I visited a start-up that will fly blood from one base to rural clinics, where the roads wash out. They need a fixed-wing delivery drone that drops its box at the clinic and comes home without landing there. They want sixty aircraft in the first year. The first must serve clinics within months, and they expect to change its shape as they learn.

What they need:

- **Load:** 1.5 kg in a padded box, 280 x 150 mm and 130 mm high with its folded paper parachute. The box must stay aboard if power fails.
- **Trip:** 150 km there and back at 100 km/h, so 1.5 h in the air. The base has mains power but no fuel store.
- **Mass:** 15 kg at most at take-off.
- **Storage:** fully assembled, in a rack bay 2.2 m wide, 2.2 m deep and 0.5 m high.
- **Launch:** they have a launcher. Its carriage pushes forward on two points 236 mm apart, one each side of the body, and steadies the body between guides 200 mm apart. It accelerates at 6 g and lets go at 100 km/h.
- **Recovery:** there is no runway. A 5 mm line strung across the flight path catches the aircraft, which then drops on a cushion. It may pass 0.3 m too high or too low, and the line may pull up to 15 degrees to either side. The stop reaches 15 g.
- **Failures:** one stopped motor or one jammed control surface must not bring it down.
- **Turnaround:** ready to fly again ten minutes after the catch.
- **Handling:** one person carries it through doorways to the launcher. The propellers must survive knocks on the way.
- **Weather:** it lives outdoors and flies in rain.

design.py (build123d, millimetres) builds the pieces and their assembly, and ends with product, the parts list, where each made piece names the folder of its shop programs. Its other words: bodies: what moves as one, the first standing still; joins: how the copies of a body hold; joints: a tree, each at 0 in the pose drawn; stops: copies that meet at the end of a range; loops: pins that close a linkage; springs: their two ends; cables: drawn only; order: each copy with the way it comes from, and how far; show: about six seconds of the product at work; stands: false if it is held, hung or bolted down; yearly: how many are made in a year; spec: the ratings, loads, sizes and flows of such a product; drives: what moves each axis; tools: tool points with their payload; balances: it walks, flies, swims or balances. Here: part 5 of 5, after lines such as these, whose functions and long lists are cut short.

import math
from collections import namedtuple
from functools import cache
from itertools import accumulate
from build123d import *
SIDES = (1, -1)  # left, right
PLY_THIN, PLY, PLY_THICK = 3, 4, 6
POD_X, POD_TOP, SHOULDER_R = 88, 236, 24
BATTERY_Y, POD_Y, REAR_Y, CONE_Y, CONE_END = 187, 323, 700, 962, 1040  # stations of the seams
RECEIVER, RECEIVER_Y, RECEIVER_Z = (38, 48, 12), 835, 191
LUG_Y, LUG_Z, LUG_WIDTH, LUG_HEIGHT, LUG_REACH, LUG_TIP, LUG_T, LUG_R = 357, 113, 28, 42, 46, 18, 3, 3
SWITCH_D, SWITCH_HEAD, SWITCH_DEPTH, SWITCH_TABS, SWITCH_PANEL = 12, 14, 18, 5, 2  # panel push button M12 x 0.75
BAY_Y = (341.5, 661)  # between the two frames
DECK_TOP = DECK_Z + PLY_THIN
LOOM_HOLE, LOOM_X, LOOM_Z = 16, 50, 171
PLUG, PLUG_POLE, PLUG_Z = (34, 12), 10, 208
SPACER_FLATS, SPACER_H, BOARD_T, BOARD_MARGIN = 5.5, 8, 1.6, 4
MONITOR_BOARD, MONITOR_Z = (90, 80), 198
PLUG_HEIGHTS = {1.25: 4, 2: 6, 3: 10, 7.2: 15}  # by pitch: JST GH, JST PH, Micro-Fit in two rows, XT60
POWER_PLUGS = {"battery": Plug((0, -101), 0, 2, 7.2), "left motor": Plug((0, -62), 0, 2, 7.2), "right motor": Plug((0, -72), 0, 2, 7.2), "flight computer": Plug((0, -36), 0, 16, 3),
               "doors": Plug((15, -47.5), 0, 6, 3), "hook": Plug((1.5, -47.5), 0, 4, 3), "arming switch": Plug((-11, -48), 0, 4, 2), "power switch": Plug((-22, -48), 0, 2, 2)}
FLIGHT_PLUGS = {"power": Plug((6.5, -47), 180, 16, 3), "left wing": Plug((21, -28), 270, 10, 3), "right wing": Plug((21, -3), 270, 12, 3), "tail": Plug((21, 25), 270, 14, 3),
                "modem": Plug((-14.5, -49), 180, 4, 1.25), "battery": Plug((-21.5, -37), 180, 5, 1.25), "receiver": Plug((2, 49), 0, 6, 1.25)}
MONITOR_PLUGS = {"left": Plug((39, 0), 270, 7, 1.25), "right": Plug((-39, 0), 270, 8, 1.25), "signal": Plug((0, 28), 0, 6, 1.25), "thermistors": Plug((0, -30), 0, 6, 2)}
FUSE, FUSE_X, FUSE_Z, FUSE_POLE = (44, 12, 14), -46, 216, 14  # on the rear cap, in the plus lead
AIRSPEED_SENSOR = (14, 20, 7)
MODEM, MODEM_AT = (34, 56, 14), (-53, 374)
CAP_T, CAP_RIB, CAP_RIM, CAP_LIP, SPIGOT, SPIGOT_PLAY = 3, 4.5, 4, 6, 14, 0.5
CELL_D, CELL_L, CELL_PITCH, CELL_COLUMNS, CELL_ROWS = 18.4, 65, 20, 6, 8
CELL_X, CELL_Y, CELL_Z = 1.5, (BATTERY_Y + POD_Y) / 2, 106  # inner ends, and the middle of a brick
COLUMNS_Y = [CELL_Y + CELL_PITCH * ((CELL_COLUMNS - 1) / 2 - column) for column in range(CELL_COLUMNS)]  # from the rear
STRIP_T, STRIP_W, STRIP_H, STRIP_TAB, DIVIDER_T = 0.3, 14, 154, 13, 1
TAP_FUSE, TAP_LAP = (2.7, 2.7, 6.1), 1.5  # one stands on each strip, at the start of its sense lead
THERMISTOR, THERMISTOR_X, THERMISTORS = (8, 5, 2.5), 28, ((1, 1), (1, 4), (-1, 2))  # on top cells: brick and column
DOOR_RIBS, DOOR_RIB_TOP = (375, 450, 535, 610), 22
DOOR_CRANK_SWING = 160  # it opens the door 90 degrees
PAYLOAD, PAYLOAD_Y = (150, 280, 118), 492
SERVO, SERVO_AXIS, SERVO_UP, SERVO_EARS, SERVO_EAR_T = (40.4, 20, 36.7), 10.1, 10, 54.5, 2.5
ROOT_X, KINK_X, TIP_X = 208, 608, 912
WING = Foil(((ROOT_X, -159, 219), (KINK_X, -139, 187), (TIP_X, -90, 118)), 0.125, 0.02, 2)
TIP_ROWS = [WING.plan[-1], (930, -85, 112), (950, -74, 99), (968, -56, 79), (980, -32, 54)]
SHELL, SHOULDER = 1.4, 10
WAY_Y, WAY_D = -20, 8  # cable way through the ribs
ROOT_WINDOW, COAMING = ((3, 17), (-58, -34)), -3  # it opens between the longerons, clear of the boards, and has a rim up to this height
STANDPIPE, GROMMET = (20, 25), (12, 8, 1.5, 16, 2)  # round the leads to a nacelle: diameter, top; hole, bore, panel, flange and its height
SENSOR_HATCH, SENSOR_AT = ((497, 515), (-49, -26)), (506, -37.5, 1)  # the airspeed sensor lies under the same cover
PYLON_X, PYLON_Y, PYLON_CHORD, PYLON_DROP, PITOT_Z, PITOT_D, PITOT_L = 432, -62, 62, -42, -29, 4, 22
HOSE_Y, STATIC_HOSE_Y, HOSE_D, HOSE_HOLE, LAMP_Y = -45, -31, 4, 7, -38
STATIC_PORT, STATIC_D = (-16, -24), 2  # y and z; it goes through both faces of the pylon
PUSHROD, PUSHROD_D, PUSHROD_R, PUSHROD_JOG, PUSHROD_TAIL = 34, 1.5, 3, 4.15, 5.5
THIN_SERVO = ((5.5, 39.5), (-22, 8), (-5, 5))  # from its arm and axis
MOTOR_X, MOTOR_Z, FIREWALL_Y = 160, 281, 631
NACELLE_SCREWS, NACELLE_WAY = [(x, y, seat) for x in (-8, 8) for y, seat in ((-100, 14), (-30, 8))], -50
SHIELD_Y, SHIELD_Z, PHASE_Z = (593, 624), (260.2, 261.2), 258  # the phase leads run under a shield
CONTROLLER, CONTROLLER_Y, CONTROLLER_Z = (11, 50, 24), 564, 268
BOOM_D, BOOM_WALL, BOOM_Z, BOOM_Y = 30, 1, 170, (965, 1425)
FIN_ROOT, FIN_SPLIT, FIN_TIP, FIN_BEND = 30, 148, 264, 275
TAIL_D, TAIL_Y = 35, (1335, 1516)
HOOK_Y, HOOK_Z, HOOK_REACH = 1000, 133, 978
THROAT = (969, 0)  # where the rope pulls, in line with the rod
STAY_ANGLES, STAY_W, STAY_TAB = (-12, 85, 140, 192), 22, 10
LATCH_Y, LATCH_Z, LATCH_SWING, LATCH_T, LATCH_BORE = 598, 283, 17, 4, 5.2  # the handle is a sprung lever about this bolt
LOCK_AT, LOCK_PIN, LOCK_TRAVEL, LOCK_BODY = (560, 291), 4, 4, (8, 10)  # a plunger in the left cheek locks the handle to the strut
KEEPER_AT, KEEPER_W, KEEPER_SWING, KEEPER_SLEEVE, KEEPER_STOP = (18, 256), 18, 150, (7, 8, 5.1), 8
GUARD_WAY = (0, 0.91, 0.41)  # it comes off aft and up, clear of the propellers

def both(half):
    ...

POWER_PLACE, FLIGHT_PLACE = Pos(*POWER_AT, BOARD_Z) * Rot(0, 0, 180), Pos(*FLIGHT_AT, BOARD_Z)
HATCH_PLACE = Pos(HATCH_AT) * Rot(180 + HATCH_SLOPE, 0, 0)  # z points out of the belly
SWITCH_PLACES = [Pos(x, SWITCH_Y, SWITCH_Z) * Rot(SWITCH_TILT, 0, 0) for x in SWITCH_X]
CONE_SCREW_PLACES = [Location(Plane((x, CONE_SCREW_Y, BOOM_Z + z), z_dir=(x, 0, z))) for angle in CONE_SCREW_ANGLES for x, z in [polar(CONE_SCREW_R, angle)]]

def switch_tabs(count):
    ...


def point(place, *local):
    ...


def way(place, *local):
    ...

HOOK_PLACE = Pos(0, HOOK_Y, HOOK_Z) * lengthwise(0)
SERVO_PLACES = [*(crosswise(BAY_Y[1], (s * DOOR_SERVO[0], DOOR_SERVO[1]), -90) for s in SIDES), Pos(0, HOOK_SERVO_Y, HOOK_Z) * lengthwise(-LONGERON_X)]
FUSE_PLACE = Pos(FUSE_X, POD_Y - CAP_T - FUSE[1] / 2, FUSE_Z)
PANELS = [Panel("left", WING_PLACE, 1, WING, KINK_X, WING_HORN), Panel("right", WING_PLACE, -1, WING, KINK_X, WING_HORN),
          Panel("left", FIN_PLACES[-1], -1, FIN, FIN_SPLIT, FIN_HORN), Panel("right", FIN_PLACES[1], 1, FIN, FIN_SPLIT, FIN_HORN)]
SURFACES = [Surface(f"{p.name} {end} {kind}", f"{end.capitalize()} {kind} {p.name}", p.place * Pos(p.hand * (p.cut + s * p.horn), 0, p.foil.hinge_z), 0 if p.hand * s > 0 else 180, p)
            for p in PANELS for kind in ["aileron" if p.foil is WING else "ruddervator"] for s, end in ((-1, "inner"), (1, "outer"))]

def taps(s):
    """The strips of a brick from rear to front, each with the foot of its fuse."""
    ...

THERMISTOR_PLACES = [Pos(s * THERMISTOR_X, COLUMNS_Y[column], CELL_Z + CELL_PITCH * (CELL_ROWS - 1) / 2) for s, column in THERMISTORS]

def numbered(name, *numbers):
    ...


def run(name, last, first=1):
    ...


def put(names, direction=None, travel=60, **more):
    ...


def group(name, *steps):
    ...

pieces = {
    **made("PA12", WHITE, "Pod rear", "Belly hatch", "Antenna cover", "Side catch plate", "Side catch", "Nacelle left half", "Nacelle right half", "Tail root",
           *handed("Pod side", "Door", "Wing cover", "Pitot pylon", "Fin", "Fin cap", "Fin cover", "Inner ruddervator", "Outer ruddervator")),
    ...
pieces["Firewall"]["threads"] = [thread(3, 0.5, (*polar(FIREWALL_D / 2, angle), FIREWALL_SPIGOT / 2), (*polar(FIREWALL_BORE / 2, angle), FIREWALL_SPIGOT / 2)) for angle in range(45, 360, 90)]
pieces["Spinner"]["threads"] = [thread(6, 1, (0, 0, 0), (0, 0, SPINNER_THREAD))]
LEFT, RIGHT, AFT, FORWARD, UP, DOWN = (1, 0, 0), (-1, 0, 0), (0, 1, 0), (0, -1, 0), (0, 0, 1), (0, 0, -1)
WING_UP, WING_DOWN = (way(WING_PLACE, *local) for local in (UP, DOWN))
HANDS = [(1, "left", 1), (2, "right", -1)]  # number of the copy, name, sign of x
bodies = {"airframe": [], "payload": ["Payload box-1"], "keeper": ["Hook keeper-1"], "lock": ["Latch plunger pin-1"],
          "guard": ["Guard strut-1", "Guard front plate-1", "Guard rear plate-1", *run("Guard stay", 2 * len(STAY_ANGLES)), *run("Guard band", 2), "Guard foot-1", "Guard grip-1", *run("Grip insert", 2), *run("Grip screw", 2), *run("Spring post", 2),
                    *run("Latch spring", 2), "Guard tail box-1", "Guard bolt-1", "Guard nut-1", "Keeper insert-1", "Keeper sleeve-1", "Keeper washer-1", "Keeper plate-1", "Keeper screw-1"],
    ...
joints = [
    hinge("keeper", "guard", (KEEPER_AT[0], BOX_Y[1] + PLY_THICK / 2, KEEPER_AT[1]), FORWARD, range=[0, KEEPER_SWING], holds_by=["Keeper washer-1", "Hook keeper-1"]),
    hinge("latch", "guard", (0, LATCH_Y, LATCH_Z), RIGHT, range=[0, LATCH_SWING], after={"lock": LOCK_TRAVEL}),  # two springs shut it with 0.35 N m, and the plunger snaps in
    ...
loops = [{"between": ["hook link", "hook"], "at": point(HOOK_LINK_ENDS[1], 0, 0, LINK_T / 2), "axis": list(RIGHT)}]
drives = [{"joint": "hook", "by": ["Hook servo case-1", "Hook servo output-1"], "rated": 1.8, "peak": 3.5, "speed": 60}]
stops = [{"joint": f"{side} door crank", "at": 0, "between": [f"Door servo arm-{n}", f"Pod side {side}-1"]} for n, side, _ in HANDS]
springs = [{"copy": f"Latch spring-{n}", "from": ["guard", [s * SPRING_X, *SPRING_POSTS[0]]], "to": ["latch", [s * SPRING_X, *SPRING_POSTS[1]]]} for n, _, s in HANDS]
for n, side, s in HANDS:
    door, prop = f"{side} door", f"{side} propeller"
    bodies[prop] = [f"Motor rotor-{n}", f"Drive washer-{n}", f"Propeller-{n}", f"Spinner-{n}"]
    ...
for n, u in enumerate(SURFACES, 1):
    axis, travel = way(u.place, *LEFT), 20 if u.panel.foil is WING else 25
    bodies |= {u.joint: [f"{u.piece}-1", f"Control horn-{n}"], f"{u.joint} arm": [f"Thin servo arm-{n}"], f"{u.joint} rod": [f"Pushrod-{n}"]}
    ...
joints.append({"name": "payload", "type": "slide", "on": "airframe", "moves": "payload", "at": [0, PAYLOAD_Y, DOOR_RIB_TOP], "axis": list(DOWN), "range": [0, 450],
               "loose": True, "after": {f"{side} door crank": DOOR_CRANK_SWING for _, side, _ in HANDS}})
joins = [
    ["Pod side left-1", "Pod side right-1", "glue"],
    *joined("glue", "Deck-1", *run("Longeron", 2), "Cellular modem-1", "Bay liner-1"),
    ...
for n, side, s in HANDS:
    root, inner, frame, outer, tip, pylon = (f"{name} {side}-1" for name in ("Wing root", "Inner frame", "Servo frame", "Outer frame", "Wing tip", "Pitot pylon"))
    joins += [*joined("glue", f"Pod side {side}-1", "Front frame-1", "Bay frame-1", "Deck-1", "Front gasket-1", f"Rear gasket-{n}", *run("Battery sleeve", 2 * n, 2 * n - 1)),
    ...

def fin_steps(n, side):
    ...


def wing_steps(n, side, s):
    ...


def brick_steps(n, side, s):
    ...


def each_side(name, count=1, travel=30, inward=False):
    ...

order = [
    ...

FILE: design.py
    group("front wall", put("Front frame-1"), put("Front box stop-1", AFT), put("Battery plug-1", FORWARD), put(run("Link bush", 8, 7), FORWARD), put(run("Wide washer", 4, 3), FORWARD),
          put(run("Plug screw", 2), FORWARD), put(run("Plug nut", 2), AFT)),
    put("@front wall", FORWARD), put(run("Door wire", 2), FORWARD, 360), put(run("Wide washer", 2), FORWARD), put(run("Wire screw", 2), FORWARD),
    put("Pod rear-1", AFT, 340), put("Belly hatch-1", way(HATCH_PLACE, *UP)), put(run("Hatch screw", 2), way(HATCH_PLACE, *UP)),
    *each_side("Side catch plate"), *each_side("Catch plate screw", 2), *each_side("Side catch"), *each_side("Catch screw"),
    put("Satellite receiver-1", UP), put("Antenna cover-1", UP), put(run("Antenna cover screw", 2), UP),
    group("clevis", put("Hook clevis-1"), *each_side("Hook guide"), *each_side("Guide screw", 2)), put("@clevis", AFT, 90), put(run("Clevis bolt", 2), AFT, 90),
    group("hook", put("Hook root-1"), *each_side("Hook bush"),
          group("hook rod", put("Hook rod-1"), put("Hook tip-1", AFT), put("Hook ferrule-1", FORWARD), put(run("Cross pin", 2), LEFT)),
          put("@hook rod", AFT), put(run("Swivel washer", 2), LEFT), put("Swivel bolt-1", DOWN), put("Swivel nut washer-1", UP), put("Swivel nut-1", UP)),
    put("@hook", AFT), put("Hook pin-1", RIGHT), put("Hook clip-1", AFT, 30),
    put("Link bush-6", LEFT), put("Link screw-6", LEFT),
    put("Boom-1", AFT, 120), *(put(f"Cone screw-{n}", way(place, *UP), 30) for n, place in enumerate(CONE_SCREW_PLACES, 1)),
    group("tail", put("Tail root-1"), *fin_steps(1, "left"), *fin_steps(2, "right"), put("Tail lamp-1", AFT), put([*run("Hook fork", 2), "Hook buffer-1"], DOWN)),
    put("@tail", AFT, 110),
    group("wing", put("Wing root left-1"), put("Main spar-1", RIGHT, 850), put("Root joiner-1", RIGHT), put("Wing root right-1", RIGHT, 640),
          *(step for hand in HANDS for step in wing_steps(*hand))),
    put("@wing", UP, 120), put(run("Wing washer", 4), WING_UP), put(run("Wing bolt", 4), WING_UP),
    put(run("Drive washer", 2), AFT), put(run("Propeller", 2), AFT), put(run("Spinner", 2), AFT),
    group("battery",
          put("Battery rear cap-1"), *each_side("Battery insert", 2), put("Battery socket-1", FORWARD), put("Battery fuse-1", FORWARD), put("Cell divider-1", FORWARD),
          *(step for hand in HANDS for step in brick_steps(*hand)), put("Battery front cap-1", FORWARD), put("Battery monitor-1", UP), put(run("Monitor screw", 4), UP),
          put("Battery case-1", LEFT, 110), put(run("Seam strip", 2), RIGHT, 120), put("Battery case-2", RIGHT, 110), *each_side("Case screw", 6), put("Nose cap-1", FORWARD)),
    put("@battery", FORWARD), *each_side("Battery screw", 2),
    group("guard",
          group("rings", put("Guard front plate-1"), put(run("Guard stay", 2 * len(STAY_ANGLES)), AFT), put("Guard rear plate-1", AFT), put(run("Guard band", 2), AFT)),
          put("@rings"), put("Guard strut-1", AFT, 360),
          group("grip", put("Guard grip-1"), put(run("Grip insert", 2), DOWN)), put("@grip", UP), put(run("Grip screw", 2), DOWN), put("Guard foot-1", FORWARD, 290), put("Guard tail box-1", AFT, 170),
          put("Guard bolt-1", RIGHT, 80), put("Guard nut-1", LEFT), put("Keeper insert-1", AFT)),
    put("@guard", GUARD_WAY, 700),  # the latch is fitted once, on the aircraft; from then on it comes off with the guard
    put("Latch hook-1", turn={"at": [0, LATCH_Y, LATCH_Z], "axis": list(RIGHT), "angle": 6}, path=[[0, 0, 26], [0, 6, 0], [0, 0, 100]]),
    put("Guard handle-1", UP), put("Latch bolt-1", RIGHT, 70), put("Guard nut-2", LEFT), put(["Latch plunger body-1", "Latch plunger pin-1"], LEFT), *each_side("Latch spring"),
    *(put(numbered("Spring post", n, n + 2), (s, 0, 0), 20) for n, _, s in HANDS),
    put("Hook keeper-1", path=[[0, 20, 0], [0, 0, -5], [120, 0, 0]]), put("Keeper sleeve-1", AFT), put("Keeper washer-1", AFT), put("Keeper plate-1", AFT), put("Keeper screw-1", AFT),
]


def cable(d, colour, *corners):
    """A lead along these corners, each bent to over three diameters."""
    corners = [Vector(*corner) for corner in corners]
    ways = [(b - a).normalized() for a, b in zip(corners, corners[1:])]
    through = [(corners[0], ways[0])]
    for corner, a, b in zip(corners[1:], ways, ways[1:]):
        reach = 3.2 * d * math.tan(math.radians(a.get_angle(b)) / 2)
        through += [(corner - a * reach, a), (corner + b * reach, b)]
    through.append((corners[-1], ways[-1]))
    return {"d": d, "finish": f"{colour} rubber", "through": [["airframe", [round(v, 2) for v in at], [round(v, 4) for v in along]] for at, along in through]}


def lead(colours, pins, *corners, d=0.9, to_pins=()):
    """Single cores, each from its pin, and then side by side."""
    return [cable(d, colour, pin, *(Vector(*corner) + Vector(1, 1, 1) * 0.72 * d * (k - (len(colours) - 1) / 2) for corner in corners), *to_pins[k:k + 1])
            for k, (colour, pin) in enumerate(zip(colours, pins))]


PAIR, SERVO_CORES, DATA_CORES = ("black", "red"), ("brown", "red", "orange"), ("black", "red", "white", "yellow")
POWER, FLIGHT, MONITOR = (POWER_PLACE, POWER_PLUGS), (FLIGHT_PLACE, FLIGHT_PLUGS), (Pos(0, CELL_Y, MONITOR_Z), MONITOR_PLUGS)


def pins(board, name, *numbers):
    """Where cores enter these pins of a plug on a board."""
    origin, plug = board[0], board[1][name]
    rows = (1.9, -1.1) if plug.pitch == 3 else (0,)
    place, count = origin * Location(plug.at, plug.turn), plug.poles // len(rows)
    return [point(place, plug.pitch * ((n - 1) % count - (count - 1) / 2), rows[(n - 1) // count], BOARD_T + PLUG_HEIGHTS[plug.pitch]) for n in numbers]


def above(board, name, z, dx=0, dy=0):
    x, y, _ = point(board[0], *board[1][name].at, 0)
    return x + dx, y + dy, z


def in_panel(p, *corners):
    return [point(p.place, p.hand * x, y, z) for x, y, z in corners]


def to_servo(p, s, y, z):
    """From the cable way into the back of the inner (-1) or outer (1) servo of a panel."""
    x = p.cut + s * (p.horn + 22)
    return in_panel(p, (x - 8, y, z), (x, THIN_SERVO[1][1] - PUSHROD, z))

def main_leads():
    """Minus goes straight to the socket, and plus through the fuse. A loop over the divider joins the front tabs of the two bricks."""
    tab, z, rear, front, socket = CELL_X + 2, CELL_Z + STRIP_H / 2 + 8, COLUMNS_Y[0] - 5, COLUMNS_Y[-1] - 2, POD_Y - CAP_T - 6
    fuse_in, fuse_out, low = point(FUSE_PLACE, -FUSE_POLE, 0, 0), point(FUSE_PLACE, FUSE_POLE, -FUSE[1] / 2, FUSE[2] / 2), MONITOR_Z + 4
    turn = fuse_out[1] - 13
    return [cable(4, "black", (tab, rear, z), (PLUG_POLE, rear, PLUG_Z), (PLUG_POLE, socket, PLUG_Z)),
            cable(4, "blue", (tab, front, z), (23, front, z + 33), (-23, front, z + 33), (-tab, front, z)),
            cable(4, "red", (-tab, rear, z), (-22, rear + 2, low), (*fuse_in[:2], low), fuse_in),
            cable(4, "red", fuse_out, (fuse_out[0], turn, fuse_out[2]), (-PLUG_POLE, turn, PLUG_Z), (-PLUG_POLE, socket, PLUG_Z))]


def sense_leads(side, s):
    """One from the fuse on each strip of a brick."""
    leads = []
    for k, (_, (x, y, z)) in enumerate(taps(s)):
        [pin] = pins(MONITOR, side, k + 1)
        under = round_the_monitor(s, x, y, pin[1]) if k in (2, 4) else [(x, y, 212)]
        leads.append(cable(1, "white", (x, y, z + TAP_FUSE[2]), *under, (*pin[:2], 212), pin))
    return leads


def round_the_monitor(s, x, y, to_y):
    """From under the board, out past its side and up."""
    edge = s * (MONITOR_BOARD[0] / 2 + 6)
    return [(x, y, MONITOR_Z - 4), (edge, to_y, MONITOR_Z - 4), (edge, to_y, 212)]


def thermistor_leads(n):
    (s, _), (x, y, z) = THERMISTORS[n], point(THERMISTOR_PLACES[n], 0, 0, CELL_D / 2 + THERMISTOR[2])
    return [cable(0.8, "black", (x, y + dy, z), *round_the_monitor(s, x, y + dy, y + dy), (*pin[:2], 212), pin)
            for dy, pin in zip(both(0.5), pins(MONITOR, "thermistors", 2 * n + 1, 2 * n + 2))]


def wing_leads(p):
    """Each has a loop under the wing, which can be lifted 180 and unplugged."""
    s, z, plug = p.hand, WING.hinge_z + 0.5, f"{p.name} wing"
    x, front, window = s * MOTOR_X, CONTROLLER_Y - CONTROLLER[1] / 2, sum(ROOT_WINDOW[0]) / 2

    def from_plug(k):
        entry, loop_y = in_panel(p, (window, -46 + 2.1 * k, 3))[0], 408 + 2.1 * k
        return [above(FLIGHT, plug, 194, 0, 2.1 * (k - 2)), (-60 + 2.1 * k, loop_y, 194), (s * window, loop_y, 194), (*entry[:2], 194), entry]

    def along_wing(k, y, height):
        return [*from_plug(k), *in_panel(p, (100, -46 + 2.1 * k, 3), (130, y, height))]

    def up_the_standpipe(dx, dy, top):
        """Through the grommet, and aft into the controller."""
        foot, head = in_panel(p, *((MOTOR_X + dx, NACELLE_WAY + dy, height) for height in (4.5, STANDPIPE[1] + 8)))
        return [foot, (head[0], head[1] + 1, top), (head[0], front, top)]

    sensor_x, sensor_y, sensor_z = SENSOR_AT[0] - AIRSPEED_SENSOR[0] / 2, SENSOR_AT[1] + AIRSPEED_SENSOR[1] / 2, SENSOR_AT[2] + AIRSPEED_SENSOR[2] / 2
    leads = [*lead(("black", "white"), pins(FLIGHT, plug, 4, 9), *from_plug(0), *in_panel(p, (140, -45, 3)), *up_the_standpipe(2.4, 0, CONTROLLER_Z + 9)),
             *lead(DATA_CORES[:3], pins(FLIGHT, plug, 4, 5, 10), *along_wing(1, WAY_Y - 2, z + 1.6), *in_panel(p, (sensor_x, WAY_Y - 2, z + 1.6), (SENSOR_AT[0], sensor_y, sensor_z))),
             *lead(SERVO_CORES, pins(FLIGHT, plug, 3, 1, 7), *along_wing(2, WAY_Y - 1.4, z - 1.2), *to_servo(p, -1, WAY_Y - 1.4, z - 1.2)),
             *lead(SERVO_CORES, pins(FLIGHT, plug, 4, 2, 8), *along_wing(3, WAY_Y + 1, z - 1.2), *to_servo(p, 1, WAY_Y + 1, z - 1.2)),
             *lead(PAIR, pins(FLIGHT, plug, 6, 5), *along_wing(4, WAY_Y + 0.5, z + 0.8),
                   *in_panel(p, (840, WAY_Y + 0.5, z + 0.8), (885, LAMP_Y, WING.hinge_z), (TIP_X - 5, LAMP_Y, WING.hinge_z))),
             *(cable(HOSE_D, "clear", *in_panel(p, (PYLON_X, y, foot), (PYLON_X, y, sensor_z), (sensor_x, y, sensor_z)))
               for y, foot in ((HOSE_Y, PITOT_Z + 3), (STATIC_HOSE_Y, STATIC_PORT[1] + 8)))]
    for k, colour, pin in zip(SIDES, PAIR, pins(POWER, f"{p.name} motor", 1, 2)):
        entry, aside, loop_y = in_panel(p, (window + 2 * k, NACELLE_WAY - 3 + 1.8 * k, 4.5))[0], pin[0] - 7 * (1 - s), 424 + 4 * s - 2 * k
        leads.append(cable(3.5, colour, pin, (*pin[:2], 199), (aside, loop_y, 199), (entry[0], loop_y, 199), (*entry[:2], 199), entry, *up_the_standpipe(-0.7, 1.8 * k, CONTROLLER_Z + 4)))
    start = CONTROLLER_Y + 14
    return leads + [cable(3.3, colour, (x + dx, start, CONTROLLER_Z), (x + dx, start + CONTROLLER_Z - PHASE_Z, PHASE_Z), (x + dx, FIREWALL_Y - 6, PHASE_Z))
                    for dx, colour in ((-3.4, "red"), (0, "yellow"), (3.4, "black"))]


def down_the_boom(dx, dz):
    return [above(FLIGHT, "tail", 192 + dz, dz, dx), (dx, 572, 186.5 + dz), (dx, 600, 186.5 + dz), (dx, 640, LOOM_Z - 2 + dz), (dx, 1400, BOOM_Z - 2 + dz)]


def fin_leads(p):
    first = 7 if p.name == "left" else 9
    return [core for n, s in enumerate((-1, 1)) for core in lead(
        SERVO_CORES, pins(FLIGHT, "tail", 3 + n, 1 + n, first + n), *down_the_boom(-p.hand * 2.5, 1.3 * s),
        *in_panel(p, (4, WAY_Y - 4, s), (FIN_ROOT + SHOULDER + 2, WAY_Y - 4, s), (62, WAY_Y, s)), *to_servo(p, s, WAY_Y, s))]


def through_frame(plug, x, dy):
    return [above(POWER, plug, 192, 0, dy), (22, 505 + dy, 192), (22, 540 + dy, 192), (x, 552 + dy, 192), (x, 640, LOOM_Z), (x, 694, LOOM_Z)]


def into_servo(place, start):
    """Round to the output end of a standard servo."""
    return [point(place, SERVO_AXIS + x, 0, z) for x, z in ((12, start), (12, -21), (0, -21))]


PLUG_Y = BAY_Y[0] - PLY + 12
# Rails
#   Battery 43.2 V (50.4 V full), 20.8 Ah, 50 A fuse in the plus lead, 46 A peak: 4 mm leads, battery plug and socket, shunt on the power board.
#   Motors 43.2 V, 2 x 20 A peak: from the power board through its cut-off transistors; 3.5 mm leads. Their gate driver has its own 12 V from the battery.
#     The red arming switch turns them on. That switch, the power switch, or the flight computer on a command through the modem cuts them off.
#   Servos 7.4 V: seven rails, each from a step-down converter of 5 A with its own current limit, so that a jammed servo or a shorted lead takes no other rail down.
#     Inner ailerons, outer ailerons, inner ruddervators, outer ruddervators: 2 x 2 A peak each. Left door, right door: 4 A peak each. Hook: 5 A peak.
#   Avionics 5 V 3 A: an eighth converter. The plain push switch (power) starts all eight.
#   Logic 3.3 V 0.3 A: a regulator on the flight computer.
# Loads and inputs
#   2 propeller motors: one speed controller each, in the nacelle, on three 3.3 mm phase leads; its isolated throttle input is on the wing plug.
#   4 aileron servos, 2 airspeed sensors, 2 tip lamps: left (10 poles) and right (12) wing plugs of the flight computer. The servos' potentiometers are their encoders.
#   4 ruddervator servos and the tail lamp: tail plug (14), through the boom. 2 door servos (6) and the hook servo (4): plugs on the power board. No pin carries over 5 A.
#   Satellite receiver, modem and battery monitor: a plug each on the flight computer, which wakes the monitor and reads its alarm.
#   Battery monitor: 14 fused sense leads and 3 thermistors on the cells. The socket's sixth signal contact is its interlock, without which the charger gives no current.
cables = [
    *main_leads(),
    *(core for _, side, s in HANDS for core in sense_leads(side, s)),
    *(core for n in range(len(THERMISTORS)) for core in thermistor_leads(n)),
    *lead((*DATA_CORES, "green", "blue"), pins(MONITOR, "signal", 4, 1, 2, 3, 5, 6), above(MONITOR, "signal", 213), (0, POD_Y - CAP_T - 6, PLUG_Z + 2)),
    *(cable(4, colour, pin, (*pin[:2], 199), (59 + 2.2 * s, 400, 199), (s * PLUG_POLE, PLUG_Y + 18 - 2 * s, PLUG_Z), (s * PLUG_POLE, PLUG_Y, PLUG_Z))
      for s, colour, pin in zip(SIDES, PAIR, pins(POWER, "battery", 1, 2))),
    *lead((*DATA_CORES, "green"), pins(FLIGHT, "battery", 4, 1, 2, 3, 5), above(FLIGHT, "battery", 188), (0, 385, 196), (0, PLUG_Y, PLUG_Z - 3)),
    *(cable(1.3, colour, start, (*start[:2], z), (*end[:2], z), end) for n, colour in enumerate(4 * ["red"] + ["orange", "white", "yellow", "green"] + 4 * ["black"] + 4 * ["blue"], 1)
      for start, end, z in [(*pins(POWER, "flight computer", n), *pins(FLIGHT, "power", n), 188 if n > 8 else 190)]),
    *lead(DATA_CORES, pins(FLIGHT, "modem", 4, 1, 2, 3), above(FLIGHT, "modem", 184), (MODEM_AT[0] - 10, MODEM_AT[1] + 18, 184), (MODEM_AT[0] - 10, MODEM_AT[1] + 18, DECK_TOP + MODEM[2])),
    *(core for place, name, colours in zip(SWITCH_PLACES, ("arming switch", "power switch"), (DATA_CORES, PAIR))
      for core in lead(colours, pins(POWER, name, *range(1, len(colours) + 1)), above(POWER, name, 185), (point(place)[0], 405, 187), point(place, 0, 0, -36),
                       to_pins=[point(place, *at, -SWITCH_DEPTH - 2) for at in switch_tabs(len(colours))])),
    *lead((*DATA_CORES, "green", "blue"), pins(FLIGHT, "receiver", 6, 1, 2, 3, 4, 5), above(FLIGHT, "receiver", 186), (0, 574, 186), (0, 600, 186), (0, 645, LOOM_Z + 4),
          (0, RECEIVER_Y - 36, LOOM_Z + 4), (0, RECEIVER_Y - 36, RECEIVER_Z + 6), (0, RECEIVER_Y - RECEIVER[1] / 2, RECEIVER_Z + 6)),
    *(core for n, _, s in HANDS for core in lead(SERVO_CORES, pins(POWER, "doors", 3 * n - 1, 3 * n - 2, 3 * n), *through_frame("doors", s * (LOOM_X + 6), 3 * s),
                                                 *into_servo(SERVO_PLACES[n - 1], -33), d=1.3)),
    *lead(SERVO_CORES, pins(POWER, "hook", 2, 1, 3), *through_frame("hook", 6 - LOOM_X, 0), (-36, 800, 152), (-36, 872, 152), *into_servo(SERVO_PLACES[2], -21)[1:], d=1.3),
    *lead(PAIR, pins(FLIGHT, "tail", 6, 5), *down_the_boom(0, -3), (0, TAIL_Y[1] - 12, BOOM_Z - 4)),
    *(core for p in PANELS for core in (wing_leads if p.foil is WING else fin_leads)(p)),
]


PROPELLERS = ("left propeller", "right propeller")


def flying(step, ailerons=0, tail=(0, 0), **more):
    moves = {u.joint: ailerons * u.panel.hand if u.panel.foil is WING else tail[u.panel.name == "right"] for u in SURFACES}
    return {"move": {**dict.fromkeys(PROPELLERS, 1260 * step), **moves, **{name.replace("_", " "): value for name, value in more.items()}}, "seconds": 0.8, "steady": True}


product = {
    "name": "Fixed-wing delivery drone",
    "yearly": 60,
    "pieces": pieces,
    "bodies": bodies,
    "joins": joins,
    "joints": joints,
    "stops": stops,
    "loops": loops,
    "drives": drives,
    "springs": springs,
    "tools": [{"on": "Payload box-1", "at": [0, PAYLOAD_Y, DOOR_RIB_TOP + PAYLOAD[2] / 2], "payload_kg": 1.5}],
    "balances": True,
    "stands": False,  # it has no undercarriage: it is carried, or sits on its launcher
    "cables": cables,
    "order": order,
    "show": [{"move": {"lock": LOCK_TRAVEL}, "seconds": 0.2}, {"move": {"keeper": KEEPER_SWING, "latch": LATCH_SWING}, "seconds": 0.4}, {"move": {"guard": 1300}, "seconds": 0.8},
             flying(1, 20, (25, 25)), flying(2, -20, (-25, 25)), flying(3, left_door_crank=DOOR_CRANK_SWING, right_door_crank=DOOR_CRANK_SWING), flying(4, payload=450),
             flying(5, left_door_crank=0, right_door_crank=0), flying(6, hook=60), flying(7, hook=0)],
    # 13.6 kg at take-off, less the 1.5 kg box, plus an estimate of 1.37 kg for the guard frame. The loads are estimates too: 15 g at capture, 6 g at launch.
    "spec": {"grams": 13470, "size": [2 * TIP_ROWS[-1][0], HOOK_Y + HOOK_REACH, None], "volts": 43.2, "watts": 550, "run_hours": 1.5, "use": "outdoor", "rpm": 11000,
             "loads": [{"on": "Hook tip-1", "newtons": 2000, "way": list(AFT), "at": point(HOOK_PLACE, *THROAT, 0)},
                       *({"on": f"Launch lug-{n}", "newtons": 400, "way": list(FORWARD), "at": [s * (POD_X + 30), LUG_Y + 11, LUG_Z + LUG_T / 2]} for n, _, s in HANDS)]},
}
